We build production machinery from welded frames, sheet metal and machined parts, and sell it to small and mid-size electronics assemblers.
They ask us for an SMT pick and place machine, which takes surface-mount parts from tape and sets them on circuit boards. We expect to sell 300 a year.

1. Output: 15,000 parts an hour, with at least 110 different 8 mm tapes loaded at once.
2. Parts: from chips of 1.6 by 0.8 mm up to parts of 50 g, placed within 0.1 mm.
3. Boards: 60 to 350 mm wide, up to 450 mm long, 0.8 to 3 mm thick. They keep 6 mm free along both carried edges.
4. Line: boards enter and leave 900 mm above the floor. The machines before and after it exchange signals through 14-pin IPC-SMEMA-9851 plugs.
5. Size: at most 1.5 m along the line, 2.7 m front to back and 1.75 m high, ready to run with its guards shut. At most 2,000 kg before tape feeders and reels are loaded.
6. Supplies: 230 V three-phase, 3.5 kW, and compressed air at 0.5 MPa. There is no vacuum line.
7. Duty: two shifts, 4,000 hours a year for eight years, indoors.
8. Changeover: the next job's reels are prepared away from the machine, then swapped in by one person without tools. Floors may lie 2 mm high or low.
9. Safety: nobody can reach moving parts while the machine runs. Opening a guard by hand removes drive power.
10. Cost: a selling price of about €120,000 without feeders, so at most €55,000 in parts and labour. Tooling for the whole product must stay within €50,000.
11. Labour: our fitters don't scrape or shim guideways, so the design can't depend on it.

---

**What the output asks for**

A head with twelve nozzles makes 24 strokes a cycle, twelve to pick and twelve to place. At 0.5 m/s, 27.5 mm down and up takes 0.11 s, so up to 2.6 s goes on strokes alone. With travel, indexing and imaging I estimate 4.5 s, or 12 × 3,600 / 4.5 = 9,600 parts an hour. One head misses 15,000, so there are two.

The duty is 800 cycles an hour × 4,000 h × 8 years, about 26 million. That governs the moving cables.

**Where 110 tapes can stand**

An 8 mm feeder takes a 12 mm slot, so 110 need 1,320 mm. In one bank, with 370 mm for walls, the machine would be 1,690 mm wide against 1,500. A feeder bank that travels past a fixed head needs its length twice, 2,640 mm. So there are two banks of 65, front and rear, each with its own gantry, and one conveyor between them.

Both gantries reach the whole board. The mark camera, which finds the board's printed marks, sets the far end of the 800 mm of Y travel. Only one head may be over the board at a time. Urethane buffers between the beams meet 53 mm before the heads would.

**A frame that needs no shimming**

A mineral-cast bed 200 mm thick, 1.28 by 2.15 m, would weigh 0.55 m³ × 2,400 = 1,320 kg alone, too much of the 2,000 kg. The frame is S235 box section and plate, mostly 12 mm thick, welded and painted.

Two upper walls are bolted and dowelled to the deck. Then both rail seats, 1,005 mm apart, are milled in one setting. The right rail lies against a 2 mm shoulder and the left is set parallel to it.

**Driving two beams from one wall**

The gantries' travels overlap, so two ball screws would have to lie side by side, each with its own bearings and motor. One 50 mm magnet shaft serves both coils of a linear motor instead. Both drives then sit on the right wall, so the beams are mirror images and need two patterns.

The shaft has 1 mm of gap in the coils and an estimated sag of 0.5 mm. The pads of its posts are therefore milled with the rail seats.

A gantry weighs about 50 kg by estimate. At 10 m/s² it needs 500 N. The motor gives 1,156 N peak and 289 N continuously, so it can push 500 N for (289/500)² = 33% of the time.

Pushing at one end twists the beam. With the mass taken at the beam's middle, 1,156 N × 0.587 m = 679 N m. Two size 25 blocks 210 mm apart take this at 3.2 kN each; catalogues rate such blocks at some 20 kN. At 500 N they bear 1.4 kN, good for (20/1.4)³ × 50 = 146,000 km, against 26 million × 1.6 m = 42,000 km with the full travel out and back each cycle. The left end has one block.

**The beam and its slide**

Milling a beam from solid would start from a 41 kg block (1,006 × 94 × 162 mm), even without its gusset. At 300 of each hand, sand casting in A356 saves that metal, and its patterns suit the tooling limit better than dies. The casting has 12 mm walls, cross ribs and 2° of draft. Only the rail seats, pads, top and underside are milled.

The slide and head weigh about 7 kg. Under 69 N the 12 mm web alone sags 69 × 1,000³ / (48 × 72,000 × 4.25×10⁶) = 0.005 mm.

A second linear motor for X would cost more, so a 400 W servo turns a 20 mm ball screw of 40 mm lead. It gives 1.27 × 2π / 0.04 × 0.9 = 180 N. The slide, plus 2.8 kg for the screw's inertia, needs 98 N at 10 m/s².

**Twelve nozzles, three head motors**

Twelve nozzles in a row, each with its own lift, could pick several parts at once, but would need 24 lifting motors a machine. The price rules that out. A turret brings each spindle to one working station, where a single fork pushes it down.

- **Turning:** 50 W servos drive 144-tooth gears through sprung 30-tooth pinions, for 0.72 N m. One indexes the turret and the other spins all spindles through a long gear. With about 0.8 kg at 25 mm radius, a 30° step takes some 0.04 s.
- **Lifting:** a 30 W servo on a 6 mm lead gives 90 N. The return spring resists with 3.6 N at full stroke. At the top it still holds 1.5 N, against about 0.8 N for a spindle and a 50 g part.
- **Vacuum:** solenoid valves on an endlessly turning turret would need a slip ring. Each spindle has a small spool valve instead, shifted by a fork at the station. Vacuum comes down the hollow shaft.
- **Nozzles:** bores are 0.4, 0.8 and 5 mm. At 0.8 bar the widest holds 1.57 N, 3.2 times the weight of 50 g. A changer at each end stores spares.

The spindles are hardened stainless steel, ground, in bronze bushes. The turret is turned and milled from 6061.

**Carts on an uneven floor**

A nozzle gives only 2 mm, so pick height can't follow the floor. The feeder table floats on its cart. Two air cylinders lift it onto two cone pins and against machined guides. They give 2 × 980 N, and the table with 65 feeders weighs 1,030 N.

Electrical contacts mate as the cart rolls in, and a solenoid bolt locks it. Empty tapes drop to a cutter whose V-shaped blade shears a few at a time.

**Holding boards of any thickness**

One conveyor rail is fixed; two linked lead screws move the other. An air cylinder raises the support table, which pushes the board up against lips. Its top face therefore always lies at 905 mm. The magnetic support pins are reset by hand for each board width. Before the rail moves they go back to a row within the narrowest board's 48 mm, where it can't strike them, and once it stands they are set out. They are delivered in that row.

**Cables, covers and bought parts**

Each lead to a gantry or head runs singly in its own compartment of a cable carrier: eight in X, twelve in Y. The tightest bend is about ten cable diameters; they are to be bought rated for 7.5.

Motors, guides, screws, cameras, valves, feeders and carriers are bought. The outer covers are laser-cut, folded and powder-coated steel, which needs no dies. Steel-framed hoods with polycarbonate panes close both ends.

**Assembly and service**

The frame is milled bare, then its upper walls come off, because the 1,268 mm conveyor rails reach through them. Pump, cutters, cabinet, conveyor and stations go in. The walls return on their dowels, and the Y rails and magnet shaft follow. Beams and heads are built on benches. Carriers, hoods, covers and carts come last. A head sits on two pins and one clamping lever, and its cables unplug at the slide.

**Check against the brief**

1. Output: to be tested. Two heads make 19,200 by estimate. 15,000 allows each head 5.8 s a cycle, which waiting for the board and long moves between parts could use up. As the heads take turns over the board, each has 2.9 s there. Less 1.3 s of strokes, that is 0.13 s a part, enough to move 42 mm at 10 m/s²; a placing order that keeps to this has to be worked out. Going much faster takes another head. Tapes: met, 130.
2. Parts: 50 g is held at rest, but at 10 m/s² sideways it needs a friction coefficient of 0.46, and a 30° step in 0.04 s would give 29 m/s², so the controller moves parts over 10 g at no more than 5 m/s² and gives them 0.1 s for a 30° step, which needs 0.23. Heavy parts, chips and the 0.1 mm are to be tested. Nozzle play is 0.03 mm at the tip. An X screw 10 K warmer grows 0.09 mm over its travel, which the controller corrects from the marks. Spindle gears keep 0.25° of play, so every angle is approached from one side.
3. Boards: met. Width is 48 to 400 mm, the clamps are 520 mm long, and the clamp's travel covers 0.8 to 3 mm. The free edge of 6 mm decides the clamp bars: 2 mm thick and with 0.3 mm of play, they would reach 7 mm in. They are 1 mm thick and have 0.2 mm of play. So they reach 4.5 mm in, 5.1 mm with their play and the board against a rail, and 5.6 mm when they lean, as 0.2 mm over 15 mm of guide grows to 0.5 mm at their tops, 38 mm higher.
4. Line: met, 900 mm, with two 14-pin sockets.
5. Size: met. It is 1,344 mm over the plinth's anchor knobs, 1,340 mm over the tunnels of point 9, 2,444 mm over the cart castors and 1,557 mm over the lamps. Open hoods reach about 2.06 m. Mass: specified at 1,530 kg; I estimate 1,740 kg with both carts, to be weighed.
6. Supplies: air met, as the cylinders are specified for 0.5 MPa, and the vacuum pump is built in. Power to be measured: drives at rated force and full speed, 24 V supply and pump add up to 2.6 kW before losses.
7. Duty: to be tested, carriers first. The Z drives and valve solenoids make 24 strokes a cycle, some 610 million in all; their rated lives must be had from the makers before release.
8. Changeover: met for tools and floor; the lock bolt has 3 mm above and below. The push on a full cart is to be tested.
9. Safety: missed when feeders are pulled out, or the blanks of empty slots pushed up, while the machine runs. Two feeders side by side leave 24 mm, one beside blanks up to 20 + 12 = 32 mm, and above 20 mm an arm can follow the hand (ISO 13857). A catch that holds feeders and blanks while the cart is docked has still to be worked out. Each board opening, 516 by 135 mm, has a tunnel screwed on, only 30 mm long so that the neighbour can stand close. An arm reaches 850 mm and the slide comes within 120 mm of the machine's side, so the instructions demand a cover over the neighbour's conveyor too, from the tunnel on, for at least 850 − 120 − 30 = 700 mm. Where feeder slots stand empty, the gap between table and guard would be about 115 mm high and lead to the head. Blanks 20 mm wide, 38 to a cart beside the two feeders drawn, are put in until no more fits. They drop in from above between guard and guard bar, with the cart out or a hood open. But only its weight of 76 g holds each in its groove, 8 mm deep, so a hand in front can push it up. The gaps beside each table, some 40 mm wide, have covers that leave 14 mm. Through gaps of up to 20 mm a hand gets 120 mm in, short of anything that moves. Hoods, carts and scrap boxes have switches that drop both contactors and dump the air. The hoods don't lock, so the gantries' run-down after opening is to be measured. If a hand can get there first, the hoods need switches that lock them until both gantries stand. The scrap slot is under 20 mm wide and some 180 mm below the blades.
10. Cost and tooling: not costed. Parts and labour must still be priced against €55,000, and patterns and other tooling against €50,000. The shared magnet shaft, single-lift heads, X ball screw, cast beams and folded covers serve them.
11. Labour: to be tested. Guideways and shaft pads are milled in one setting, but the walls come off once afterwards and must return true on their dowels.

The model that follows has neither a catch for feeders and blanks nor hood switches that lock. We can't release the machine until the catch is in, the gantries' run-down is settled and the rated lives of point 7 are known.

design.py (build123d, millimetres) builds the pieces and their assembly, and ends with product, the parts list, where each made piece names the folder of its shop programs. Its other words: bodies: what moves as one, the first standing still; joins: how the copies of a body hold; joints: a tree, each at 0 in the pose drawn; stops: copies that meet at the end of a range; loops: pins that close a linkage; couples: gears, screws, belts and cables; followers: pushed along until they touch; springs: their two ends; cables: drawn only; order: each copy with the way it comes from, and how far; show: about six seconds of the product at work; yearly: how many are made in a year; spec: the ratings, loads, sizes and flows of such a product; drives: what moves each axis; tools: tool points with their payload; tolerances: datums, sizes and fits that matter, by piece. Part 1 of 7:

FILE: design.py
"""SMT pick and place machine: two gantries with twelve-nozzle turret heads, one conveyor, two feeder carts."""

import functools
import math
from collections import defaultdict
from contextlib import contextmanager
from typing import NamedTuple

from build123d import *


# ================================================================ materials and finishes
S235, DC01, GALVANISED, C45 = "mild steel S235", "steel DC01", "galvanised steel DX51D", "steel C45"
AL6061, AL5052, A356 = "aluminium 6061-T6", "aluminium 5052-H32", "aluminium A356"
CRMO, BRONZE = "alloy steel 42CrMo4", "phosphor bronze"
SS303, SS304, SS420 = "stainless steel 303", "stainless steel 304", "stainless steel 420"
WHITE, SILVER, BLACK = "#ecedf0 paint", "#c3c6ca paint", "#15171a paint"
BRIGHT, ZINC, BLACKENED, STEEL = "aluminium", "zinc steel", "blackened steel", "steel"
BLACK_ANODISED, BLACK_PLASTIC = "black anodised aluminium", "black plastic"
POWER, PLUS, SIGNAL, EARTH, HOSE = "black rubber", "red rubber", "grey rubber", "#9bbf30 plastic", "#2f7fd0 plastic"

# ================================================================ drawing features
UP, DOWN, LEFT, RIGHT, FRONT, REAR = (0, 0, 1), (0, 0, -1), (-1, 0, 0), (1, 0, 0), (0, -1, 0), (0, 1, 0)
CUT, LEAD_IN, BACKLASH, TIGHT = Mode.SUBTRACT, 0.4, 0.01, 0.01  # BACKLASH: of each gear in a matched set; TIGHT: how much smaller a pressed bearing's seat is
DOWEL_TIGHT = 0.02  # how much smaller a pressed dowel's hole is reamed
EDGE_BREAK = 0.3  # the chamfer on cut edges that a hand meets
PITCH = {2.5: 0.45, 3: 0.5, 4: 0.7, 5: 0.8, 6: 1, 8: 1.25, 10: 1.5, 12: 1.75, 16: 2, 20: 2.5}
CLEARANCE = {2.5: 2.9, 3: 3.4, 4: 4.5, 5: 5.5, 6: 6.6, 8: 9, 10: 11, 12: 13.5}
CAP_HEAD = {2.5: 4.5, 3: 5.5, 4: 7, 5: 8.5, 6: 10, 8: 13, 10: 16, 12: 18}
COUNTERBORE = {2.5: 5, 3: 6, 4: 8, 5: 10, 6: 11, 8: 14, 10: 18, 12: 20}
KEY = {2.5: 2, 3: 2.5, 4: 3, 5: 4, 6: 5, 8: 6, 10: 8, 12: 10}
PIECES, MAKERS, THREADS, drawing = {}, {}, defaultdict(list), []


def piece(name, **entry):
    """Enters a piece in the parts list, and keeps its solid once it is built."""
    def enter(build):
        @functools.cache
        @functools.wraps(build)
        def make():
            drawing.append(name)
            solid = build()
            drawing.pop()
            return solid
        make.name, PIECES[name], MAKERS[name] = name, entry, make
        return make
    return enter


def made(name, material, finish, **more):
    return piece(name, folder=name.lower().replace(" ", "_"), material=material, finish=finish, **more)


def bought(name, sold_as, finish=None, grams=None, **more):
    given = {"finish": finish, "grams": grams, **more}
    return piece(name, bought=sold_as, **{k: v for k, v in given.items() if v is not None})


def polar(radius, degrees):
    return radius * math.cos(math.radians(degrees)), radius * math.sin(math.radians(degrees))


def row(first, last, count):
    return [first + (last - first) * k / (count - 1) for k in range(count)]


def grid(xs, ys, zs):
    """Every point with one of these x, y and z."""
    many = [v if isinstance(v, (list, tuple)) else [v] for v in (xs, ys, zs)]
    return [(x, y, z) for x in many[0] for y in many[1] for z in many[2]]


def about(middle, half):
    return middle - half, middle + half


def rectangle(u0, u1, v0, v1, r=0):
    return [(u0, v0, r), (u1, v0, r), (u1, v1, r), (u0, v1, r)]


def rounded(corners, closed=True):
    """The lines and arcs through corners (u, v) or (u, v, radius)."""
    spots, edges = [], []
    for k, corner in enumerate(corners):
        here = Vector(*corner[:2])
        if len(corner) < 3 or not corner[2] or (not closed and k in (0, len(corners) - 1)):
            spots.append([here])
            continue
        back, on = ((Vector(*corners[i % len(corners)][:2]) - here).normalized() for i in (k - 1, k + 1))
        half = math.acos(back.dot(on)) / 2
        leg, rise = corner[2] / math.tan(half), corner[2] / math.sin(half) - corner[2]
        spots.append([here + back * leg, here + (back + on).normalized() * rise, here + on * leg])
    for k, spot in enumerate(spots):
        if len(spot) == 3:
            edges.append(Edge.make_three_point_arc(*spot))
        following = spots[(k + 1) % len(spots)][0]
        if (closed or k < len(spots) - 1) and (following - spot[-1]).length > 1e-6:
            edges.append(Edge.make_line(spot[-1], following))
    return edges


def across(axis, a, b):
    """The sketch plane for a feature from a to b along an axis. Sketches are (y, z) for x, (x, z) for y, (x, y) for z."""
    return {"x": Plane.YZ.offset(min(a, b)), "y": Plane.XZ.offset(-max(a, b)), "z": Plane.XY.offset(min(a, b))}[axis]


def prisms(axis, outlines, a, b, mode=Mode.ADD):
    plane = across(axis, a, b)
    with BuildSketch(plane) as sketch:
        add([Face(Wire(rounded(corners))) for corners in outlines])
    extrude(sketch.sketch, amount=abs(b - a), dir=plane.z_dir, mode=mode)


def prism(axis, corners, a, b, mode=Mode.ADD):
    prisms(axis, [corners], a, b, mode)


def block(x0, x1, y0, y1, z0, z1, mode=Mode.ADD, r=0):
    prism("z", rectangle(x0, x1, y0, y1, r), z0, z1, mode)


def rounds(axis, centres, d, a, b, mode=Mode.ADD):
    plane = across(axis, a, b)
    with BuildSketch(plane) as sketch:
        with Locations(*centres):
            Circle(d / 2)
    extrude(sketch.sketch, amount=abs(b - a), dir=plane.z_dir, mode=mode)


def bores(axis, centres, d, a, b):
    rounds(axis, centres, d, a, b, CUT)


def holes(points, way, d, start, end, mode=CUT):
    """Round holes along way, from start to end as measured from each point."""
    with Locations(*[Plane(Vector(p) + Vector(way) * start, z_dir=way) for p in points]):
        Cylinder(d / 2, end - start, align=(Align.CENTER, Align.CENTER, Align.MIN), mode=mode)


def seat(mouth, way, d, depth):
    """A bore that takes a bearing or a spigot, with a lead-in at its mouth."""
    holes([mouth], way, d, 0, depth)
    with Locations(Plane(mouth, z_dir=way)):
        Cone(d / 2 + LEAD_IN, d / 2, LEAD_IN, align=(Align.CENTER, Align.CENTER, Align.MIN), mode=CUT)


def turned(profile, mode=Mode.ADD):
    """A profile (radius, z) revolved about z."""
    with BuildSketch(Plane.XZ) as sketch:
        add(Face(Wire(rounded(profile))))
    revolve(sketch.sketch, Axis.Z, mode=mode)


def ring(bore, outside, z0, z1, lead=0.0):
    """A bush or collar about z, with a lead-in on its edges."""
    i, o = bore / 2, outside / 2
    inner = [(i + lead, z1), (i, z1 - lead), (i, z0 + lead), (i + lead, z0)] if bore and lead else [(i, z1), (i, z0)]
    outer = [(o - lead, z0), (o, z0 + lead), (o, z1 - lead), (o - lead, z1)] if lead else [(o, z0), (o, z1)]
    turned(outer + inner)


def strip(line, t, r):
    """The section of sheet t thick that lies to the left of a line, bent at its corners with inside radius r."""
    near, far = [], []
    for k, corner in enumerate(line):
        here = Vector(*corner[:2])
        come = (here - Vector(*line[k - 1][:2])).normalized() if k else None
        go = (Vector(*line[k + 1][:2]) - here).normalized() if k < len(line) - 1 else come
        come = go if come is None else come
        side = (Vector(-come.Y, come.X) + Vector(-go.Y, go.X)) * (t / (1 + come.dot(go)))
        inside, turn = corner[2] if len(corner) > 2 else r, come.cross(go).Z
        radii = (0, 0) if abs(turn) < 1e-9 else (inside + t, inside) if turn > 0 else (inside, inside + t)
        near.append((here.X, here.Y, radii[0]))
        far.append((here.X + side.X, here.Y + side.Y, radii[1]))
    return near + far[::-1]


def folded(axis, line, t, a, b, r=None):
    prism(axis, strip(line, t, r or t), a, b)


def thread(points, way, size, depth, through=False, pitch=None):
    """Tapped holes from each point along way; a blind one is drilled three pitches deeper."""
    pitch = pitch or PITCH[size]
    holes(points, way, size, 0, depth)
    if not through:
        holes(points, way, round((size - pitch) * 20) / 20, depth, depth + 3 * pitch)
    THREADS[drawing[-1]] += [{"male": False, "d": size, "pitch": pitch, "from": list(p), "to": list(Vector(p) + Vector(way) * depth)} for p in points]


def outside_thread(size, pitch, start, end):
    THREADS[drawing[-1]].append({"male": True, "d": size, "pitch": pitch, "from": list(start), "to": list(end)})


def teeth(module, count, z0, z1, phase=0):
    """An involute spur gear about z, 20 degrees, with a tooth so many degrees from +x."""
    pitch = module * count / 2
    base, root, tip = pitch * math.cos(math.radians(20)), pitch - 1.25 * module, pitch + module
    involute = lambda r: math.tan(a := math.acos(min(1, base / r))) - a
    half = lambda r: math.degrees((math.pi * module / 2 - BACKLASH) / (2 * pitch) + involute(pitch) - involute(r))
    foot, edges = max(base, root), []
    for k in range(count):
        at = lambda r, side, turn=k * 360 / count: Vector(*polar(r, phase + turn + side * half(r)))
        for side in (-1, 1):
            edges.append(Edge.make_three_point_arc(at(foot, side), at((foot + tip) / 2, side), at(tip, side)))
            if foot > root:
                edges.append(Edge.make_line(at(root, side), at(foot, side)))
        edges += [Edge.make_line(at(tip, -1), at(tip, 1)), Edge.make_line(at(root, 1), at(root, -1, (k + 1) * 360 / count))]
    with BuildSketch(Plane.XY.offset(z0)) as sketch:
        add(Face(Wire(edges)))
    extrude(sketch.sketch, amount=z1 - z0, dir=UP)


def in_mesh(toward, wheel, pinion):
    """How far a pinion that stands at this angle from its wheel is turned to mesh."""
    return toward + 180 + 180 / pinion + toward * wheel / pinion


class Screws(NamedTuple):
    """A set of like screws: where their heads bear, the way they are driven, and how much they pass before the thread."""
    size: float
    length: float
    way: tuple
    points: list
    grip: float
    head: str = "Cap"
    locked: bool = True

    def moved(self, place):
        turn = Location(Vector(), place.orientation)
        return self._replace(way=tuple(round(v, 9) for v in (turn * Pos(self.way)).position), points=[tuple((place * Pos(p)).position) for p in self.points])

    def mirrored(self):
        """The same screws on the other side of y = 0."""
        return self._replace(way=(self.way[0], -self.way[1], self.way[2]), points=[(x, -y, z) for x, y, z in self.points])

    def both(self):
        return self._replace(points=self.points + self.mirrored().points)


def clear(*sets, sunk=0):
    """Clearance holes; with sunk, counterbored so far above the heads' seats."""
    for s in sets:
        holes(s.points, s.way, CLEARANCE[s.size], 0, s.grip)
        if sunk:
            holes(s.points, s.way, COUNTERBORE[s.size], -sunk, 0)


def tapped(*sets, through=0):
    """The threads that these screws go into; through: the thickness of the wall that they pass."""
    for s in sets:
        mouths = [tuple(Vector(p) + Vector(s.way) * s.grip) for p in s.points]
        thread(mouths, s.way, s.size, through or math.ceil(s.length - s.grip + 1.5 * PITCH[s.size]), bool(through))


def facing(point, way, x=None):
    """The place that sets a piece's origin on a point and its z along way."""
    return Location(Plane(point, z_dir=way, x_dir=x))


def against(way):
    return tuple(-v for v in way)


# ================================================================ standard parts
@functools.cache
def screw(head, size, length, locked):
    standard = {"Cap": "ISO4762", "Button": "ISO7380", "Set": "ISO4026"}[head]

    @bought(f"{head} screw M{size:g}x{length:g}" + " with thread lock" * locked, f"{standard} M{size:g}x{length:g}")
    def make_screw():
        r, tip = size / 2, min(0.12 * size, 0.6)
        top = {"Cap": size, "Button": 0.55 * size, "Set": 0}[head]
        dome = 0.95 * size if size < 6 else 0.875 * size
        crown = {"Cap": [(r, 0), (CAP_HEAD[size] / 2, 0), (CAP_HEAD[size] / 2, 0.9 * top), (0.45 * CAP_HEAD[size], top)],
                 "Button": [(r, 0), (dome, 0), (dome, 0.15 * top), (0.9 * dome, 0.4 * top), (0.4 * dome, top)], "Set": [(r, 0)]}[head]
        key = KEY[size] * {"Cap": 1, "Button": 0.75, "Set": 0.6}[head]
        with BuildPart() as p:
            turned([(0, -length), (r - tip, -length), (r, tip - length), *crown, (0, top)])
            prism("z", [polar(key / math.sqrt(3), a) for a in range(0, 360, 60)], top - (0.55 * top or 0.4 * size), top, CUT)
        return p.part
    return make_screw


@functools.cache
def nut(standard, size, flats, height):
    @bought(f"Nut M{size}", f"{standard} M{size}")
    def make_nut():
        with BuildPart() as p:
            prism("z", [polar(flats / math.sqrt(3), a) for a in range(0, 360, 60)], 0, height)
            bores("z", [(0, 0)], size, 0, height)
        return p.part
    return make_nut


@functools.cache
def dowel(d, length):
    @bought(f"Dowel {d}x{length}", f"ISO2338 {d}x{length}")
    def make_dowel():
        with BuildPart() as p:
            ring(0, d, 0, length, min(0.1 * d, 0.4))
        return p.part
    return make_dowel


@functools.cache
def bearing(number, bore, split, outside, width, sold_as=None):
    """The outer and the inner ring of a ball bearing."""
    @bought(f"Bearing {number} outer ring", sold_as or f"BEARING {number}", STEEL)
    def make_outer_ring():
        with BuildPart() as p:
            ring(split + 0.1, outside, 0, width, 0.3)
        return p.part

    @bought(f"Bearing {number} inner ring", sold_as or f"BEARING {number}", STEEL)
    def make_inner_ring():
        with BuildPart() as p:
            ring(bore, split, 0, width)
        return p.part
    return make_outer_ring, make_inner_ring


def motor(name, sold_as, flange, length, pilot, spacing, size, shaft, reach, grams, tapped_face=False, flat=0):
    """The case and the rotor of a square motor: its face on z = 0, its shaft along +z, with a flat so deep on +x."""
    @bought(f"{name} motor", sold_as, BLACK_PLASTIC, grams)
    def make_case():
        half, corners = flange / 2, grid(about(0, spacing / 2), about(0, spacing / 2), 0)
        with BuildPart() as p:
            if tapped_face:
                block(-half, half, -half, half, -length, 0, r=4)
                thread(corners, DOWN, size, 6)
            else:
                cut = 2 * (half - spacing / 2) + 0.75 * CAP_HEAD[size] + 1
                block(-half, half, -half, half, -5, 0, r=2)
                prism("z", [(u * a, v * b) for u, v in ((1, 1), (-1, 1), (-1, -1), (1, -1)) for a, b in ((half, half - cut), (half - cut, half))[::u * v]], -length, -5)
                holes(corners, DOWN, CLEARANCE[size], 0, 5)
            rounds("z", [(0, 0)], pilot - 0.02, 0, 2)
            bores("z", [(0, 0)], shaft + 0.1, 8 - length, 2)
        return p.part

    @bought(f"{name} rotor", sold_as, STEEL)
    def make_rotor():
        with BuildPart() as p:
            ring(0, shaft, 8.1 - length, reach, 0.3)
            if flat:
                block(shaft / 2 - flat, shaft, -shaft, shaft, 4, reach, CUT)
        return p.part
    return make_case, make_rotor


def guide_rail(name, sold_as, size, length, xs, grams):
    """A profile rail along x on z = 0, and its counterbored holes."""
    width, height, screw_size, seat = {9: (9, 6.5, 3, 3), 15: (15, 15, 4, 9.5), 25: (23, 22, 6, 13)}[size]

    @bought(name, sold_as, STEEL, grams)
    def make_rail():
        half, waist = width / 2, width / 2 - 0.1 * width
        side = [(half, 0), (half, 0.35 * height), (waist, 0.45 * height), (waist, 0.65 * height), (half, 0.75 * height), (half, height)]
        with BuildPart() as p:
            prism("x", side + [(-y, z) for y, z in side[::-1]], -length / 2, length / 2)
            clear(Screws(screw_size, 0, DOWN, grid(xs, 0, seat), seat), sunk=height)
        return p.part
    return make_rail


def guide_block(name, sold_as, size, grams):
    """The block of a profile rail, with its wipers and four tapped holes."""
    width, height, wide, long, top, screw_size, along, apart = GUIDES[size]

    @bought(name, sold_as, STEEL, grams)
    def make_block():
        half, waist = width / 2 + 0.03, width / 2 - 0.1 * width + 0.03
        side = [(half, 0), (half, 0.35 * height), (waist, 0.45 * height), (waist, 0.65 * height), (half, 0.75 * height), (half, height + 0.05)]
        with BuildPart() as p:
            block(-0.36 * long, 0.36 * long, -wide / 2, wide / 2, 0.2 * height, top)
            block(-long / 2, long / 2, 0.5 - wide / 2, wide / 2 - 0.5, 0.2 * height, top - 0.5)
            prism("x", side + [(-y, z) for y, z in side[::-1]], -long, long, CUT)
            thread(grid(about(0, along / 2), about(0, apart / 2), top), DOWN, screw_size, 1.5 * screw_size, through=True)
        return p.part
    return make_block


# Profile rails by size: rail width and height; block width, length and top; its screws, along and across.
GUIDES = {9: (9, 6.5, 20, 29, 10, 3, 10, 15), 15: (15, 15, 34, 56, 24, 4, 26, 26), 25: (23, 22, 48, 84, 36, 6, 35, 35)}


@functools.cache
def buffer(d, length, shore, size, stud):
    @bought(f"Buffer {d}x{length}", f"urethane buffer {d} x {length}, {shore} Shore A, on a plate with M{size} stud", "#d9a520 rubber", material="TPU")
    def make_buffer():
        with BuildPart() as p:
            turned([(0, -stud), (size / 2, -stud), (size / 2, 0), (d / 2, 0), (d / 2, length, 2), (0, length)])
            outside_thread(size, PITCH[size], (0, 0, 0), (0, 0, -stud))
        return p.part
    return make_buffer


def coupling(outside, length, bore_a, bore_b, size, flats):
    """A flexible shaft coupling along z, and the set screws of its two hubs, which bear on flats so deep."""
    heights = (length / 6, length * 5 / 6)

    @bought(f"Coupling {outside}", f"flexible shaft coupling {outside} x {length}, bores {bore_a} and {bore_b}, with set screws", BRIGHT, material="aluminium")
    def make_coupling():
        with BuildPart() as p:
            turned([(bore_a / 2, 0), (outside / 2, 0), (outside / 2, length), (bore_b / 2, length), (bore_b / 2, length / 2), (bore_a / 2, length / 2)])
            with Locations((0, 0, length / 2)):
                Torus(outside / 2, 1.5, mode=CUT)
            thread(grid(outside / 2, 0, heights), LEFT, size, outside / 2 - 1, through=True)
        return p.part
    make_coupling.screws = Screws(size, 6, LEFT, [(bore / 2 - flat + 6, 0, z) for bore, flat, z in zip((bore_a, bore_b), flats, heights)], 0, "Set")
    return make_coupling


@functools.cache
def grommet(d, bore, depth):
    @bought(f"Grommet {d}", f"top-hat grommet for a {d} mm hole, bore {bore}", "black rubber", material="rubber EPDM")
    def make_grommet():
        with BuildPart() as p:
            turned([(bore / 2, -depth), (d / 2 + 0.4, -depth), (d / 2 + 0.4, 0), (d / 2 + 2, 0), (d / 2 + 2, 2, 1), (bore / 2, 2, 1)])
        return p.part
    return make_grommet


def cased(name, sold_as, finish, grams, wide, high, deep, size=4):
    """A unit in a case that stands on z = 0, with a fixing ear at each end along y."""
    @bought(name, sold_as, finish, grams)
    def make_unit():
        ears = Screws(size, 0, DOWN, grid(0, about(0, high / 2 + 1.5 * size), 2), 2)
        with BuildPart() as p:
            block(-wide / 2, wide / 2, -high / 2, high / 2, 0, deep, r=min(3, wide / 5))
            block(-min(wide / 2, 15), min(wide / 2, 15), -high / 2 - 3 * size, high / 2 + 3 * size, 0, 2)
            clear(ears)
        return p.part
    make_unit.size = wide, high, deep
    make_unit.screws = lambda length: Screws(size, length, DOWN, grid(0, about(0, high / 2 + 1.5 * size), 2), 2)
    return make_unit


@functools.cache
def shoulder_screw(name, d, shoulder, size, length, head_d, head):
    """Its shoulder stands on z = 0."""
    @bought(name, f"shoulder screw {d:g} x {shoulder:g}, M{size} x {length}, with thread lock", BLACKENED)
    def make_shoulder_screw():
        with BuildPart() as p:
            turned([(0, -length), (size / 2, -length), (size / 2, 0), (d / 2, 0), (d / 2, shoulder), (head_d / 2, shoulder), (head_d / 2, shoulder + head), (0, shoulder + head)])
            outside_thread(size, PITCH[size], (0, 0, 0), (0, 0, -length))
        return p.part
    return make_shoulder_screw


# A cable carrier's side plates, separators and middle shelf, and the gap between the shelf and each lead
CARRIER_SIDE, SEPARATOR, CARRIER_SHELF, SHELF_GAP = 2.5, 1.5, 2, 0.5


def carrier_lanes(wide, leads):
    """The middle and the width of each lane between a carrier's separators, in proportion to the lane's thicker lead."""
    sizes = [max(d for d, _ in pair) for pair in leads]
    share = (wide - 2 * CARRIER_SIDE - SEPARATOR * (len(sizes) - 1)) / sum(sizes)
    return [(CARRIER_SIDE - wide / 2 + k * SEPARATOR + share * (sum(sizes[:k]) + d / 2), share * d) for k, d in enumerate(sizes)]


def carrier_bend(wide, high, radius, leads):
    """The links of a cable carrier that are in its bend: half a turn about the y axis, on the -x side, with a compartment for each lead."""
    def outline(half, past):
        o, i = radius + half, radius - half
        return [(12 + past, -o), (12 + past, -i), (-i, -i, i), (-i, i, i), (12 + past, i), (12 + past, o), (-o, o, o), (-o, -o, o)]
    links = round(math.pi * radius / 24)
    with BuildPart() as p:
        prism("y", outline(high / 2, 0), -wide / 2, wide / 2)
        for middle, width in carrier_lanes(wide, leads):
            prism("y", outline(high / 2 - 1.5, 1), *about(middle, width / 2), CUT)
        prism("y", outline(CARRIER_SHELF / 2, 0), -wide / 2, wide / 2)
        with Locations(*[Rot(0, 90 + 180 * (k + 0.5) / links, 0) * Pos(radius, 0) for k in range(links)]):
            Box(2 * high, wide - 2 * CARRIER_SIDE, 13, mode=CUT)  # gaps between the crossbars
    return p.part


def carrier_end(wide, high, size, leads):
    """The end link of a cable carrier, 24 long about its middle, with two threads in its underside."""
    with BuildPart() as p:
        prism("x", rectangle(-wide / 2, wide / 2, -high / 2, high / 2), -12, 12)
        prism("x", rectangle(*about(0, wide / 2 - CARRIER_SIDE), 1.5 - high / 2, high / 2 - 1.5), -12, 12, CUT)
        prism("y", rectangle(-12, 12, -high / 2, 5 - high / 2), -3, 3)
        thread(grid((-6, 6), 0, -high / 2), UP, size, 5, through=True)
        block(-2, 2, -wide / 2, wide / 2, *about(0, CARRIER_SHELF / 2))  # strain relief: a comb with a tooth for each lead's tie
        prisms("z", [rectangle(-12, 12, *about(middle, 2)) for middle, _ in carrier_lanes(wide, leads)], *about(0, CARRIER_SHELF / 2))
    return p.part


# ================================================================ the assembly plan's book-keeping
PLACES, BODIES, STEPS = defaultdict(list), defaultdict(list, frame=[]), [[]]
JOINS, JOINTS, COUPLES, FOLLOWERS, DRIVES, STOPS, SPRINGS, LOOPS, CABLES, TOOLS, FLOWS = ([] for _ in range(11))


class Unit:
    """A sub-assembly at its datum. A mirrored one is the rear image of what is drawn for the front."""

    def __init__(self, datum=Location(), mirrored=False, body="frame", travel=200):
        self.datum, self.mirrored, self.body, self.travel = datum, mirrored, body, travel

    def point(self, p):
        x, y, z = (self.datum * Pos(*p)).position
        return [round(v, 6) for v in (x, -y if self.mirrored else y, z)]

    def way(self, v):
        return [round(a - b, 6) for a, b in zip(self.point(v), self.point((0, 0, 0)))]

    def place(self, make, at, even):
        """Where a copy goes. In a mirrored unit it is turned over about its own middle along the axis in which it is even."""
        if not self.mirrored:
            return self.datum * at
        k, middle = "xyz".index(even), tuple(make().bounding_box().center())
        image = lambda p: Vector(self.point((at * Pos(*[2 * middle[i] - v if i == k else v for i, v in enumerate(p)])).position))
        origin = image((0, 0, 0))
        return Location(Plane(origin, x_dir=image(RIGHT) - origin, z_dir=image(UP) - origin))

    def put(self, make, *places, way=UP, travel=None, body=None, even="y", along=False, **how):
        """Fits copies from a side, in one step; along: in the same step as the copies before."""
        names = []
        for at in places or [Location()]:
            PLACES[make.name].append(self.place(make, at, even))
            names.append(f"{make.name}-{len(PLACES[make.name])}")
        BODIES[body or self.body] += names
        if along:
            STEPS[-1][-1]["put"] += names
        else:
            STEPS[-1].append({"put": list(names), "from": self.way(way), "travel": travel or self.travel, **how})
        return names[0] if len(names) == 1 else names

    def screw(self, *sets, body=None, travel=None):
        for s in sets:
            names = self.put(screw(s.head, s.size, s.length, s.locked), *[facing(p, against(s.way)) for p in s.points], way=against(s.way), travel=travel or s.length + 20, body=body)
        return names

    def pair(self, makes, at, fixed, moving, way=UP, travel=None, even="y"):
        """Fits the fixed and the moving part of a bought unit."""
        return self.put(makes[0], at, way=way, travel=travel, body=fixed, even=even), self.put(makes[1], at, body=moving, even=even, along=True)

    @contextmanager
    def group(self, name, way=UP, travel=None, **how):
        """What is built aside, and then fitted as one."""
        STEPS.append([])
        yield
        steps = STEPS.pop()
        STEPS[-1] += [{"group": name, "steps": steps}, {"put": [f"@{name}"], "from": self.way(way), "travel": travel or self.travel, **how}]

    def joint(self, name, kind, on, moves, at, axis, span=None, **more):
        JOINTS.append({"name": name, "type": kind, "on": on, "moves": moves, "at": self.point(at), "axis": self.way(axis), **({"range": list(span)} if span else {}), **more})

    def cable(self, d, finish, *legs):
        """A cable along corners (x, y, z), bent at 3.5 diameters, or (x, y, z, radius). Legs: a body, then its points; it runs free from one leg to the next."""
        through = []
        for body, *points in legs:
            spots, radii = [Vector(*p[:3]) for p in points], [p[3] if len(p) > 3 else 3.5 * d for p in points]
            ways = [(b - a).normalized() for a, b in zip(spots, spots[1:])]
            marks = [(spots[0], ways[0])]
            for corner, radius, come, go in zip(spots[1:], radii[1:], ways, ways[1:]):
                leg = radius * math.tan(math.radians(come.get_angle(go)) / 2)
                marks += [(corner - come * leg, come), (corner + go * leg, go)]
            marks.append((spots[-1], ways[-1]))
            through += [[body, self.point(p), self.way(w)] for k, (p, w) in enumerate(marks) if not k or (p - marks[k - 1][0]).length > 0.5]
        CABLES.append({"d": d, "finish": finish, "through": through})


def join(how, first, *others):
    JOINS.extend([first, other, how] for other in others)


def copies(make):
    return [place * make() for place in PLACES[make.name]]


# ================================================================ main sizes, in the machine's frame: x with the board flow, -y the front
HALF_WIDTH, HEIGHT, CONSOLE_Y = 640, 1465, -1150
BAY_X, BAY_HALF, SIDE = -80, 455, 635  # the bay between the walls, and the walls' outer faces
BAY_LEFT, BAY_RIGHT = about(BAY_X, BAY_HALF)
LEFT_END, RIGHT_END, CORE_Y, PLATE = 925, 1075, 375, 12
PLINTH_Z0, PLINTH_Z1, DECK_Z0, DECK_Z, WAIST_Z, TOP_Z0, TOP_Z, BAND_Z, SEAT_Z = 80, 140, 700, 712, 724, 990, 1010, 1020, 1025
OPENING_Y, OPENING_Z0, OPENING_Z1 = 258, 835, 970
PORTAL_Y, PORTAL_Z0, PORTAL_Z1, SKIN = 320, 1423.5, 1463.5, 1.5
BOARD_Z, BOARD_HALF, NARROWEST = 900, 200, 48
SLOTS, SLOT_PITCH, TABLE_Z0, TABLE_Z, RUNNER_Z = 65, 12, 780, 810, 759
GANTRY_Y, Y_RANGE, SLIDE_X, X_HALF_TRAVEL, NOZZLE_Z = -495, (-100, 700), 20, 390, BOARD_Z + 28
Y_RAILS, Y_RAIL_HALF, Y_SHAFT, Y_SHAFT_HALF = (-590, 415), 840, (530, 1070), 900
Y_RAIL_HOLES, Y_STOP_Y, SHAFT_POST_Y = row(-810, 810, 28), -870, 20 - Y_SHAFT_HALF


# ================================================================ placing head: datum on the turret's axis, level with the nozzle tips; +y away from the beam
MODULE, SLEEVE_TEETH, SPINDLE_TEETH, WHEEL_TEETH, PINION_TEETH = 0.5, 72, 18, 144, 30
NOZZLES, Z_STROKE, Z_LEAD = 12, 28, 6
NOZZLE_R, MOTOR_R = MODULE * (SLEEVE_TEETH + SPINDLE_TEETH) / 2, MODULE * (WHEEL_TEETH + PINION_TEETH) / 2
STATIONS = [270 + k * 360 / NOZZLES for k in range(NOZZLES)]  # the first is the working station, next to the Z fork
R_ANGLE, Q_ANGLE = 60, 120
TURRET_D, TURRET_Z0, TURRET_Z1, CAP_Z, FLANGE_Z = 64, 28, 68, 73, 79
ROD_R, VALVE_R, SPINDLE_D, SPINDLE_Z0, SPINDLE_Z1, TAB_Z, TAB_T, BAYONET_Z = 29, 27.5, 5, 13, 127, 119, 2.8, 15
LAPPED, BUSH_D, BUSH_FLANGE = 0.01, 7, 1  # LAPPED: the play of a spindle in its bushes and of a nozzle in its socket; together 0.03 at the tip
JOURNAL_D, PINION_BORE, PINION_Z = 4, 3.5, TAB_Z + TAB_T + 0.1  # the tab is ground to thickness, and has 0.1 of end play
SHANK_D, SHANK_Z, COLLAR_D, COLLAR_FLATS, COLLAR_Z0, COLLAR_Z1, PIN_D = 3, 22.5, 9, 7, 9, 10, 1.08
# A channel leaves its valve at a right angle to the way it came, so that the bore's wall stands between its two mouths.
CHANNELS = [(polar(4.5, a - 15), polar(VALVE_R, a - 15), polar(VALVE_R + 0.5, a - 7.5), polar(NOZZLE_R, a)) for a in STATIONS]
CHANNEL_W, CHANNEL_DEPTH = 1.5, 1.5
VALVES, VALVE_COLLAR_Z, VALVE_COLLAR_R, VALVE_STROKE = [line[1] for line in CHANNELS], 80, 4.4, 2
SPOOL_D, SPOOL_PLAY, SPOOL_LAP = 3, 0.02, 1  # SPOOL_LAP: how far the land of a shut spool stays in its cartridge
VALVE_GAP, FINGER_GAP = 0.5, 0.5  # between the valve fork and the collars, and between the Z finger and the tabs, while the turret indexes
TAB_HOLES, SPINDLE_BORE, SOCKET_D, SOCKET_DEPTH, CLIP_GROOVE = (JOURNAL_D + 0.03, 2.15), 2, SHANK_D + LAPPED, 12.5, (4, TURRET_Z0 - BUSH_FLANGE - 0.75, TURRET_Z0 - BUSH_FLANGE)
PORT_Z, Q_HUB_Z, PRELOAD = TURRET_Z1 - 3, 135, 0.01
# A nozzle gives 2 mm on a part, with 1.9 to 2.9 N, and its pin stays in the seats' slots; only at PIN_LIFT can it be turned out of them.
PIN_LIFT, BAYONET_W = 2.6, 1.2
BEAD_D, BEAD_Z = 5.8, (BAYONET_Z - 1, BAYONET_Z)  # the nozzle spring rests on this bead while the spindle has no nozzle
SEAT_V = BAYONET_Z - PIN_D / math.sqrt(2)  # the point of the 90 degree seats, which set the nozzle's angle
SHAFT_D, SLEEVE_Z0, SLEEVE_Z1, SLEEVE_SEAT, R_GEAR_Z, GEAR_W = 15, 90, 148, 32, 150, 5
HEAD_HALF, HEAD_BACK, HEAD_FACE, HEAD_NOSE, HEAD_TOP = 42, -70, -62, 58, 330
HOUSING_Z0, MOTOR_PAD_Z, HOUSING_Z1 = 160, 166, 190
Z_RAIL_X, Z_RAIL_Z, Z_BLOCK_Z, Z_SCREW, Z_NUT_Z = -12, 115, 136, (24, -47), TAB_Z + TAB_T + FINGER_GAP + 9
HEAD_PINS, HEAD_LOCK, HEAD_BOARD, LEAD_WAY = [(-32, 60), (32, 60)], (0, 222), (0, 295), (-33, -38)
HOUSING_PINS, PLUNGER, BLOW_VALVE = [(-36, 175), (4, 167)], (-33, HEAD_FACE + 10), (25, 66)

TURRET_SCREWS = Screws(3, 20, DOWN, [(*polar(14, a), FLANGE_Z) for a in range(0, 360, 90)], FLANGE_Z - TURRET_Z1)
HOUSING_SCREWS = Screws(4, 10, REAR, [(x, HEAD_BACK + 4.5, z) for x, z in ((-26, 167), (-26, 183), (4, 183), (37, 167))], 3.5)
HEAD_MOTOR_SCREWS = [Screws(4, 10, DOWN, grid(about(x, 16), about(y, 16), MOTOR_PAD_Z + 5), 5) for x, y in (polar(MOTOR_R, a) for a in (R_ANGLE, Q_ANGLE))]
Z_MOTOR_SCREWS = Screws(2.5, 10, DOWN, grid(about(Z_SCREW[0], 11.5), about(Z_SCREW[1], 11.5), HOUSING_Z1 + 5), 5)
Z_RAIL_SCREWS = Screws(3, 8, FRONT, grid(Z_RAIL_X, HEAD_FACE + 3, row(Z_RAIL_Z - 30, Z_RAIL_Z + 30, 4)), 3)
FORK_SCREWS = Screws(3, 5, FRONT, grid(about(Z_RAIL_X, 7.5), HEAD_FACE + 12, about(Z_BLOCK_Z, 5)), 2)
Z_NUT_SCREWS = Screws(2.5, 12, UP, grid(about(Z_SCREW[0], 8), Z_SCREW[1], Z_NUT_Z - 9), 9)
AIR_CAP_SCREWS = Screws(3, 25, DOWN, grid((-18, 18), 0, HOUSING_Z1 + 20), 20)
HEAD_COVER_SCREWS = [Screws(3, 6, (-s, 0, 0), grid(s * (HEAD_HALF + 1), (-24, 8), 175), 1, "Button") for s in (-1, 1)]
HEAD_BOARD_SCREWS = Screws(3, 12, FRONT, grid(about(HEAD_BOARD[0], 32), HEAD_FACE + 6.6, about(HEAD_BOARD[1], 24)), 6.6)
SOLENOID_SCREWS = Screws(3, 8, FRONT, grid(PLUNGER[0], HEAD_FACE + 3, (76, 116)), 3)
SIDE_CAMERA_SCREWS = Screws(3, 8, FRONT, grid((-14, 14), HEAD_FACE + 3, 48), 3)
SET_SCREW_R_GEAR = Screws(3, 3, LEFT, [(SHAFT_D / 2 + 2.5, 0, R_GEAR_Z + 7.5)], 0, "Set")
SET_SCREW_Q_GEAR = Screws(4, 5, LEFT, [(SLEEVE_SEAT / 2 + 4.99, 0, Q_HUB_Z + 4)], 0, "Set")
SET_SCREW_PINION = Screws(3, 3, LEFT, [(6, 0, 9.5)], 0, "Set")

BEARING_6802, SEAT_6802 = bearing("6802", 15, 17.9, 24, 5), 24 - TIGHT
FLOATING_SEAT, END_FLOAT = 24.01, 0.2  # the lower bearing locates the sleeve; the upper one slides in its seat, so far off the shoulder
BEARING_71802 = bearing("71802", 15, 17.9, 24, 5, "angular contact ball bearing 71802, 15 x 24 x 5, one of a matched back-to-back pair")
make_blow_valve = cased("Blow valve", "miniature 2/2 solenoid valve 24 V 1 W with throttle, 4 mm tube", "#c9ccd0 paint", 12, 10, 24, 10, 3)
ON_HEAD_PLATE = facing((BLOW_VALVE[0], HEAD_FACE, BLOW_VALVE[1]), REAR, RIGHT)
BLOW_VALVE_SCREWS = make_blow_valve.screws(8).moved(ON_HEAD_PLATE)
make_turret_motor, make_turret_rotor = motor("Turret", "AC servo motor 50 W 0.16 N m 3000 rpm with 17-bit absolute encoder, 40 flange", 40, 70, 30, 32, 4, 6, 25, 300)
Z_SERVO = "AC servo motor 30 W 0.095 N m with 17-bit absolute encoder and ball screw 6 x 6 as its shaft, 28 flange"
make_z_motor, _ = motor("Z", Z_SERVO, 28, 58, 22, 23, 2.5, 6, 0, 180)
Z_GUIDE = "miniature profile rail guide size 9, 75 long"
make_z_rail, make_z_block = guide_rail("Z rail", Z_GUIDE, 9, 75, row(-30, 30, 4), 28), guide_block("Z block", Z_GUIDE, 9, 16)


@made("Head plate", AL6061, BRIGHT)
def make_head_plate():
    with BuildPart() as p:
        prism("y", rectangle(-HEAD_HALF, HEAD_HALF, 40, HEAD_TOP, 4), HEAD_BACK, HEAD_FACE)
        bores("y", HEAD_PINS, 6.02, HEAD_BACK, HEAD_FACE)
        bores("y", [HEAD_LOCK], CLEARANCE[8], HEAD_BACK, HEAD_FACE)
        bores("y", HOUSING_PINS, 4.02, HEAD_BACK, HEAD_FACE)
        clear(HOUSING_SCREWS, sunk=5)
        tapped(Z_RAIL_SCREWS, HEAD_BOARD_SCREWS, SOLENOID_SCREWS, SIDE_CAMERA_SCREWS, BLOW_VALVE_SCREWS, through=HEAD_FACE - HEAD_BACK)
    return p.part


@made("Gear housing", AL6061, BRIGHT)
def make_gear_housing():
    with BuildPart() as p:
        block(-HEAD_HALF, HEAD_HALF, HEAD_FACE, 16, HOUSING_Z0, HOUSING_Z1)
        prism("z", [(-HEAD_HALF, 16), (HEAD_HALF, 16), (HEAD_HALF, HEAD_NOSE, 2), (-HEAD_HALF, HEAD_NOSE, 2)], HOUSING_Z0, MOTOR_PAD_Z)
        bores("z", [Z_SCREW], 22, HOUSING_Z0, HOUSING_Z1)
        for z, way in ((HOUSING_Z0, UP), (HOUSING_Z1, DOWN)):  # one bore for both bearings, so that they run in line
            seat((0, 0, z), way, SEAT_6802, HOUSING_Z1 - HOUSING_Z0)
        for angle in (R_ANGLE, Q_ANGLE):
            seat((*polar(MOTOR_R, angle), MOTOR_PAD_Z), DOWN, 30, MOTOR_PAD_Z - HOUSING_Z0)
        bores("z", [LEAD_WAY], 14, HOUSING_Z0, HOUSING_Z1)
        bores("y", HOUSING_PINS, 4 - DOWEL_TIGHT, HEAD_FACE, HEAD_FACE + 9)
        tapped(*HEAD_MOTOR_SCREWS, through=MOTOR_PAD_Z - HOUSING_Z0)
        tapped(HOUSING_SCREWS, Z_MOTOR_SCREWS, AIR_CAP_SCREWS, *HEAD_COVER_SCREWS)
    return p.part


@made("R shaft", SS303, STEEL)
def make_r_shaft():
    r, top = SHAFT_D / 2, HOUSING_Z1 + 16
    with BuildPart() as p:
        turned([(3, TURRET_Z1 + 0.5), (4.7, TURRET_Z1 + 0.5), (4.99, TURRET_Z1 + 0.8), (4.99, CAP_Z), (17.5, CAP_Z), (17.5, FLANGE_Z), (8.8, FLANGE_Z), (8.8, SLEEVE_Z0),
                (r, SLEEVE_Z0), (r, HOUSING_Z1 + 5.5), (6.5, HOUSING_Z1 + 6.5), (5, HOUSING_Z1 + 6.5), (5, top - 0.5), (4.5, top), (3, top)])
        outside_thread(SHAFT_D, 1, (0, 0, HOUSING_Z1 + 6), (0, 0, HOUSING_Z1))
        block(r - 0.5, r + 1, -5, 5, R_GEAR_Z + 4, R_GEAR_Z + 10, CUT)  # flat for the R gear's set screw
        clear(TURRET_SCREWS)
    return p.part


@made("Turret", AL6061, "#8d9096 anodised aluminium")
def make_turret():
    with BuildPart() as p:
        ring(0, TURRET_D, TURRET_Z0, TURRET_Z1)
        bores("z", [polar(NOZZLE_R, a) for a in STATIONS], BUSH_D, TURRET_Z0, TURRET_Z1)  # the bushes' seats, and the vacuum chambers over them
        bores("z", VALVES, SPOOL_D, TURRET_Z1 - 17, TURRET_Z1)
        bores("z", [polar(ROD_R, a) for a in STATIONS], 2, TURRET_Z1 - 9, TURRET_Z1)
        bores("z", [(0, 0)], 12, TURRET_Z1 - 6, TURRET_Z1)
        with BuildSketch(Plane.XY.offset(TURRET_Z1)):  # channels from the middle to each valve, and on to its chamber
            for line in CHANNELS:
                for start, end in zip(line, line[1:]):
                    SlotCenterPoint(tuple((Vector(start) + Vector(end)) / 2), end, CHANNEL_W)
        extrude(amount=-CHANNEL_DEPTH, mode=CUT)
        tapped(TURRET_SCREWS)
    return p.part


@made("Turret cap", AL6061, "#8d9096 anodised aluminium")
def make_turret_cap():
    with BuildPart() as p:
        ring(10, TURRET_D, TURRET_Z1, CAP_Z)
        bores("z", [polar(NOZZLE_R, a) for a in STATIONS], BUSH_D, TURRET_Z1, CAP_Z)
        thread([(*at, CAP_Z) for at in VALVES], DOWN, 5, CAP_Z - TURRET_Z1, through=True)
        bores("z", [polar(ROD_R, a) for a in STATIONS], 2.05, TURRET_Z1, CAP_Z)
        clear(TURRET_SCREWS)
    return p.part


@bought("Spindle bush", "flanged guide bush 5 x 7 x 6, graphite bronze", "bronze", material=BRONZE)
def make_spindle_bush():
    i, o, length = SPINDLE_D / 2, BUSH_D / 2 + TIGHT, CAP_Z - TURRET_Z1
    with BuildPart() as p:  # the two of a spindle are honed in line once they are pressed in
        turned([(i + 0.3, -BUSH_FLANGE), (4, -BUSH_FLANGE), (4, 0), (o, 0), (o, length - 0.3), (o - 0.3, length), (i + 0.3, length), (i, length - 0.3), (i, 0.3 - BUSH_FLANGE)])
    return p.part


# Open, a valve joins its spindle to the vacuum. Shut, it joins it to the groove in its collar, into which the fork's jet blows.
VACUUM_VALVE = "mechanical 3/2 vacuum valve, screw-in cartridge M5, push-pull with detents, vented through its collar"


@bought("Vacuum valve", VACUUM_VALVE, STEEL, 1)
def make_vacuum_valve():
    cap = CAP_Z - TURRET_Z1
    with BuildPart() as p:
        ring(0, 5, 0, cap)
        prism("z", [polar(3.2, a) for a in range(0, 360, 60)], cap, cap + 3)
        bores("z", [(0, 0)], 2.06, 0, cap + 3)
        bores("z", [(0, 0)], SPOOL_D + SPOOL_PLAY, 0, VALVE_STROKE + SPOOL_LAP)
        outside_thread(5, PITCH[5], (0, 0, cap), (0, 0, 0))
    return p.part


@bought("Valve spool", VACUUM_VALVE, STEEL, 2)
def make_valve_spool():
    collar, end, r, land = VALVE_COLLAR_Z - TURRET_Z1, VALVE_STROKE - 16, (SPOOL_D - SPOOL_PLAY) / 2, VALVE_STROKE + SPOOL_LAP
    with BuildPart() as p:  # open, with its collar up and its waist in the channel
        turned([(0, end), (r, end), (r, -3), (1, -3), (1, 0), (r, 0), (r, land), (1, land), (1, collar), (VALVE_COLLAR_R, collar), (VALVE_COLLAR_R, collar + 2), (0, collar + 2)])
        turned(rectangle(VALVE_COLLAR_R - 0.7, 5, collar + 0.6, collar + 1.4), CUT)
        bores("z", [(0, 0)], 0.8, end, collar + 2)  # vents the room under the spool
    return p.part


@made("Spindle", SS420, STEEL)
def make_spindle():
    r, journal, stem, w = (SPINDLE_D - LAPPED) / 2, JOURNAL_D / 2, PINION_BORE / 2 + TIGHT, BAYONET_W / 2
    floor, roof = about(BAYONET_Z + PIN_LIFT, w)
    with BuildPart() as p:
        turned([(SPINDLE_BORE / 2, SPINDLE_Z0), (r, SPINDLE_Z0), (r, TAB_Z), (journal, TAB_Z), (journal, PINION_Z), (stem, PINION_Z), (stem, SPINDLE_Z1 - 0.3),
                (stem - 0.15, SPINDLE_Z1), (SPINDLE_BORE / 2, SPINDLE_Z1)])
        ring(SPINDLE_BORE, BEAD_D, *BEAD_Z)
        bores("z", [(0, 0)], SOCKET_D, SPINDLE_Z0, SPINDLE_Z0 + SOCKET_DEPTH)
        d, z0, z1 = CLIP_GROOVE
        turned(rectangle(d / 2, SPINDLE_D, z0, z1), CUT)
        thread([(0, 0, SPINDLE_Z1)], DOWN, 2.5, 6, through=True)  # its plug comes out for a cleaning wire
        bores("y", [(0, PORT_Z)], 1.5, -r, r)  # vacuum port, in the chamber over the whole stroke
        prism("y", [(-w, roof - w), (-w, SEAT_V + w), (0, SEAT_V, 0.5), (w, SEAT_V + w), (w, roof - w)], -3, 3, CUT)  # seats for the nozzle's pin
        for s in (-1, 1):  # bayonet slots, a quarter turn long
            prism("x", [(-w * s, SPINDLE_Z0), (w * s, SPINDLE_Z0), (w * s, floor), (3 * s, floor), (3 * s, roof), (-w * s, roof, 0.55)], -0.7 * s, 3 * s, CUT)
    return p.part


NOZZLE_BORE = 1.6
# Bore, its depth and the tip's outside. At 0.8 bar the three hold 0.01, 0.04 and 1.57 N: chips, small packages, and parts to 50 g.
FINE_TIP, PLAIN_TIP, WIDE_TIP = (0.4, 4, 0.8), (0.8, 5, 1.7), (5, 2, 6)

def nozzle(bore, depth, tip):
    r = SHANK_D / 2
    nose = [(tip / 2, 0), (tip / 2, 1.5), (r, 5), (r, COLLAR_Z0)] if tip < SHANK_D else [(tip / 2, 0), (tip / 2, COLLAR_Z0)]
    with BuildPart() as p:
        turned([(bore / 2, 0), *nose, (COLLAR_D / 2, COLLAR_Z0), (COLLAR_D / 2, COLLAR_Z1), (r, COLLAR_Z1), (r, SHANK_Z - 0.3), (r - 0.3, SHANK_Z),
                (NOZZLE_BORE / 2, SHANK_Z), (NOZZLE_BORE / 2, depth), (bore / 2, depth)])
        for s in (-1, 1):  # flats, by which the nest holds it against the bayonet's turn
            block(s * COLLAR_FLATS / 2, s * COLLAR_D, -COLLAR_D, COLLAR_D, COLLAR_Z0, COLLAR_Z1, CUT)
        bores("x", [(0, BAYONET_Z)], 1, -2, 2)
    return p.part


@made("Nozzle", SS420, BLACKENED)
def make_nozzle():
    return nozzle(*PLAIN_TIP)


@made("Fine nozzle", SS420, BLACKENED)
def make_fine_nozzle():
    return nozzle(*FINE_TIP)


@made("Wide nozzle", SS420, BLACKENED)
def make_wide_nozzle():
    return nozzle(*WIDE_TIP)


FITTED_NOZZLES = [make_wide_nozzle, *[make_nozzle] * 7, *[make_fine_nozzle] * 4]


@bought("Nozzle pin", "coiled spring pin ISO 8750 1 x 8", STEEL)
def make_nozzle_pin():
    with BuildPart() as p:
        ring(0.5, PIN_D, 0, 8, 0.1)
    return p.part


@made("Spindle tab", SS420, STEEL)
def make_spindle_tab():
    side = [(-3.5, 3.6, 1.5), (8.5, 3.6, 1), (8.5, 7, 1), (14.6, 8.2, 1)]
    with BuildPart() as p:
        prism("z", [*[(x, -y, r) for x, y, r in side], (15.6, 0, 30), *side[::-1]], TAB_Z, TAB_Z + TAB_T)
        bores("z", [(0, 0)], TAB_HOLES[0], TAB_Z, TAB_Z + TAB_T)
        bores("z", [(ROD_R - NOZZLE_R, 0)], TAB_HOLES[1], TAB_Z, TAB_Z + TAB_T)
    return p.part


@made("Spindle pinion", SS420, STEEL)
def make_spindle_pinion():
    with BuildPart() as p:
        teeth(MODULE, SPINDLE_TEETH, PINION_Z, SPINDLE_Z1)
        bores("z", [(0, 0)], PINION_BORE, PINION_Z, SPINDLE_Z1)
    return p.part


# Coil springs: wire, outside, active coils, free and fitted length
RETURN_SPRING, NOZZLE_SPRING = (0.45, 6.6, 24, 66, TAB_Z - CAP_Z - BUSH_FLANGE), (0.5, 6.4, 6, 14.5, CLIP_GROOVE[1] - BAYONET_Z - 0.55)


def coil(wire, outside, coils, free, fitted):
    with BuildPart() as p:
        ring(outside - 2 * wire, outside, 0, fitted)
    return p.part


@made("Return spring", "spring steel", STEEL)
def make_return_spring():
    return coil(*RETURN_SPRING)


@made("Nozzle spring", "spring steel", STEEL)
def make_nozzle_spring():
    return coil(*NOZZLE_SPRING)


@bought("Spindle clip", "DIN6799 4")
def make_spindle_clip():
    with BuildPart() as p:
        ring(4, 9, 0, 0.7)
        prism("z", [(0, -1.6), (5, -1.6), (5, 1.6), (0, 1.6)], 0, 0.7, CUT)
    return p.part


@bought("Guide rod", "ground and hardened steel pin 2.02 x 70", STEEL)
def make_guide_rod():
    with BuildPart() as p:
        ring(0, 2 + DOWEL_TIGHT, 0, 70, 0.2)
    return p.part


@bought("Stroke stop", "round spacer 2.05 x 3 x 18, brass", "brass")
def make_stroke_stop():
    with BuildPart() as p:
        ring(2.05, 3, CAP_Z, TAB_Z - Z_STROKE)
    return p.part


@made("Sleeve gear", CRMO, BLACKENED)
def make_sleeve_gear():
    with BuildPart() as p:
        teeth(MODULE, SLEEVE_TEETH, SLEEVE_Z0, SPINDLE_Z1 + 2)
        r = SLEEVE_SEAT / 2 - 0.01
        turned([(0, SPINDLE_Z1 + 2), (17, SPINDLE_Z1 + 2), (17, Q_HUB_Z), (r, Q_HUB_Z), (r, SLEEVE_Z1 - LEAD_IN), (r - LEAD_IN, SLEEVE_Z1), (0, SLEEVE_Z1)])
        bores("z", [(0, 0)], 22, SLEEVE_Z0, SLEEVE_Z1)
        seat((0, 0, SLEEVE_Z0), UP, SEAT_6802, 5)
        seat((0, 0, SLEEVE_Z1), DOWN, FLOATING_SEAT, 5 + END_FLOAT)
    return p.part


@made("Q gear", C45, BLACKENED)
def make_q_gear():
    with BuildPart() as p:
        teeth(MODULE, WHEEL_TEETH, SLEEVE_Z1 - GEAR_W, SLEEVE_Z1)
        turned([(0, Q_HUB_Z), (21, Q_HUB_Z), (21, SLEEVE_Z1 - GEAR_W, 0.6), (23, SLEEVE_Z1 - GEAR_W), (23, SLEEVE_Z1), (0, SLEEVE_Z1)])
        seat((0, 0, Q_HUB_Z), UP, SLEEVE_SEAT, SLEEVE_Z1 - Q_HUB_Z)
        thread([(21, 0, SET_SCREW_Q_GEAR.points[0][2])], LEFT, 4, 6, through=True)
    return p.part


@made("R gear", C45, BLACKENED)
def make_r_gear():
    with BuildPart() as p:
        teeth(MODULE, WHEEL_TEETH, R_GEAR_Z, R_GEAR_Z + GEAR_W)
        turned([(0, SLEEVE_Z1), (8.8, SLEEVE_Z1), (8.8, R_GEAR_Z), (13, R_GEAR_Z), (13, R_GEAR_Z + GEAR_W), (11, R_GEAR_Z + GEAR_W, 0.6),
                (11, HOUSING_Z0 - 0.3), (8.8, HOUSING_Z0 - 0.3), (8.8, HOUSING_Z0), (0, HOUSING_Z0)])
        bores("z", [(0, 0)], SHAFT_D + 0.02, SLEEVE_Z1, HOUSING_Z0)
        thread([(11, 0, SET_SCREW_R_GEAR.points[0][2])], LEFT, 3, 5, through=True)
    return p.part


@bought("Motor pinion", "anti-backlash split pinion, module 0.5, 30 teeth, bore 6, hardened, its halves sprung against each other", BLACKENED, material=C45)
def make_motor_pinion():
    split, spread = (GEAR_W + 1) / 2, math.degrees(2 * BACKLASH / (MODULE * PINION_TEETH))
    with BuildPart() as p:  # each half lies on its own flank of the wheel
        teeth(MODULE, PINION_TEETH, 0, split - 0.1, -spread)
        teeth(MODULE, PINION_TEETH, split + 0.1, GEAR_W + 1, spread)
        ring(0, 12, 0, 13)
        bores("z", [(0, 0)], 6.02, 0, 13)
        thread(SET_SCREW_PINION.points, LEFT, 3, 5, through=True)
    return p.part


@made("Sleeve spacer", SS303, STEEL)
def make_sleeve_spacer():
    with BuildPart() as p:
        ring(SHAFT_D + 0.1, 17.6, SLEEVE_Z0 + 5, SLEEVE_Z1 - 5)
    return p.part


@made("Housing spacer", SS303, STEEL)
def make_housing_spacer():
    with BuildPart() as p:  # ground shorter than the outer spacer, so that the locknut preloads the pair
        ring(SHAFT_D + 0.1, 17.6, HOUSING_Z0 + 5, HOUSING_Z1 - 5 - PRELOAD)
    return p.part


OUTER_SPACER_BORE = 20


@made("Outer spacer", SS303, STEEL)
def make_outer_spacer():
    i, o, z0, z1 = OUTER_SPACER_BORE / 2, (SEAT_6802 + 3 * TIGHT) / 2, HOUSING_Z0 + 5, HOUSING_Z1 - 5
    with BuildPart() as p:
        turned([(i, z0), (o - LEAD_IN, z0), (o, z0 + LEAD_IN), (o, z1), (i, z1)])
    return p.part


@bought("Locknut M15", "bearing locknut M15x1", BLACKENED, 8)
def make_locknut():
    with BuildPart() as p:
        turned([(0, 0), (8.8, 0), (11, 1.5), (11, 5), (0, 5)])
        thread([(0, 0, 0)], UP, 15, 5, through=True, pitch=1)
        with PolarLocations(11, 4):
            Box(3, 4, 12, mode=CUT)
    return p.part


@made("Air cap", AL6061, BRIGHT)
def make_air_cap():
    with BuildPart() as p:
        block(-23, 23, -15, 15, HOUSING_Z1, HOUSING_Z1 + 20, r=4)
        bores("z", [(0, 0)], 23, HOUSING_Z1, HOUSING_Z1 + 8)
        seat((0, 0, HOUSING_Z1 + 8), UP, 14, 5)
        bores("z", [(0, 0)], 10.5, HOUSING_Z1, HOUSING_Z1 + 16.5)
        thread([(0, 0, HOUSING_Z1 + 20)], DOWN, 5, 3.5, through=True)
        clear(AIR_CAP_SCREWS)
    return p.part


@bought("Shaft seal", "rotary shaft seal 10 x 14 x 3 NBR", "black rubber", 1, material="rubber NBR")
def make_shaft_seal():
    with BuildPart() as p:
        ring(9.7, 14.3, 0, 3)  # as it is before fitting
    return p.part


@bought("Air fitting", "push-in fitting M5 for 6 mm tube, with vacuum sensor 24 V", "blue plastic", 9)
def make_air_fitting():
    with BuildPart() as p:
        turned([(1.2, -3), (2.5, -3), (2.5, 0), (5, 0), (5, 14), (3, 14), (3, 4), (1.2, 4)])
        block(-4, 4, -13, -4, 4, 14)
        outside_thread(5, 0.8, (0, 0, 0), (0, 0, -3))
    return p.part


@bought("Z screw", Z_SERVO, STEEL, 45)
def make_z_screw():
    with BuildPart() as p:
        ring(0, 6, -49.9, HOUSING_Z1 - Z_NUT_Z + Z_STROKE + 18, 0.3)
    return p.part


@bought("Z nut", Z_SERVO, STEEL, 12)
def make_z_nut():
    with BuildPart() as p:
        ring(0, 21, 0, 3)
        block(-11, 11, -6.5, 6.5, 0, 3, Mode.INTERSECT)
        ring(0, 10.98, -13, 0)
        bores("z", [(0, 0)], 6.06, -13, 3)
        thread(grid((-8, 8), 0, 0), UP, 2.5, 3, through=True)
    return p.part


@made("Z fork", AL6061, BLACK_ANODISED)
def make_z_fork():
    back, (x, y) = HEAD_FACE + 10, Z_SCREW
    with BuildPart() as p:
        prism("y", [(-24, Z_NUT_Z - 9), (x + 12, Z_NUT_Z - 9), (x + 12, Z_NUT_Z), (2, Z_NUT_Z, 3), (2, 146), (-24, 146)], back - 3, y + 8)
        block(-25, 2, back - 3, back, 113, 147, CUT)  # seat on the guide block
        block(-1, 6, y + 8, -33, Z_NUT_Z - 9, Z_NUT_Z)  # finger over the tab at the working station
        bores("z", [Z_SCREW], 11, Z_NUT_Z - 9, Z_NUT_Z)
        clear(FORK_SCREWS, sunk=18)
        clear(Z_NUT_SCREWS)
    return p.part


VALVE_SOLENOID = "double solenoid, two coils 24 V 3 W, centred by springs, stroke 2.2 each way, with fork lever and blow jet"
VALVE_ANGLE, FORK_STROKE, LEVER_Z = STATIONS[0] - 15, 2.2, VALVE_COLLAR_Z + 4  # a valve's detent draws it the last 0.3


@bought("Valve solenoid", VALVE_SOLENOID, BLACKENED, 30)
def make_valve_solenoid():
    with BuildPart() as p:
        block(*about(PLUNGER[0], 7), HEAD_FACE, HEAD_FACE + 3, 72, 120)
        block(*about(PLUNGER[0], 7), HEAD_FACE + 3, HEAD_FACE + 16, LEVER_Z + 5, 112)
        block(*about(PLUNGER[0], 2.53), *about(PLUNGER[1], 2.53), LEVER_Z + 5, 110, CUT)
        clear(SOLENOID_SCREWS)
    return p.part


@bought("Valve fork", VALVE_SOLENOID, STEEL, 6)
def make_valve_fork():
    jaw = [polar(r, VALVE_ANGLE + a) for r, a in ((31.2, -7), (31.2, 7), (37, 7), (37, -7))]
    low, high, (x, y) = VALVE_COLLAR_Z - VALVE_STROKE - VALVE_GAP, VALVE_COLLAR_Z + 2 + VALVE_GAP, PLUNGER
    with BuildPart() as p:  # at rest in the middle, where open and shut collars pass; one coil lifts it, the other pulls it down
        block(*about(x, 2.5), *about(y, 2.5), LEVER_Z, 107)
        prism("z", [(x - 3, y + 3), (x - 3, y - 3), (x + 3, y - 3), jaw[2], jaw[1], jaw[0]], LEVER_Z, LEVER_Z + 2)
        prism("z", jaw, low - 1.5, LEVER_Z)
        rounds("z", [(0, 0)], 2 * (VALVE_R + VALVE_COLLAR_R + 0.8), low, high, CUT)
        holes([(0, 0, high - 1)], (*polar(1, VALVE_ANGLE), 0), 1, 32, 38)  # the jet, level with a shut collar's groove
    return p.part


@bought("Side camera", "side-view CMOS part sensor camera 5 V", BLACK_PLASTIC, 40)
def make_side_camera():
    with BuildPart() as p:
        block(-19, 19, HEAD_FACE, HEAD_FACE + 3, 36, 53)
        block(-10, 10, HEAD_FACE, -42, -1, 40)  # it passes over the parked nozzles
        rounds("y", [(0, 3)], 8, -42, -38)
        clear(SIDE_CAMERA_SCREWS)
    return p.part
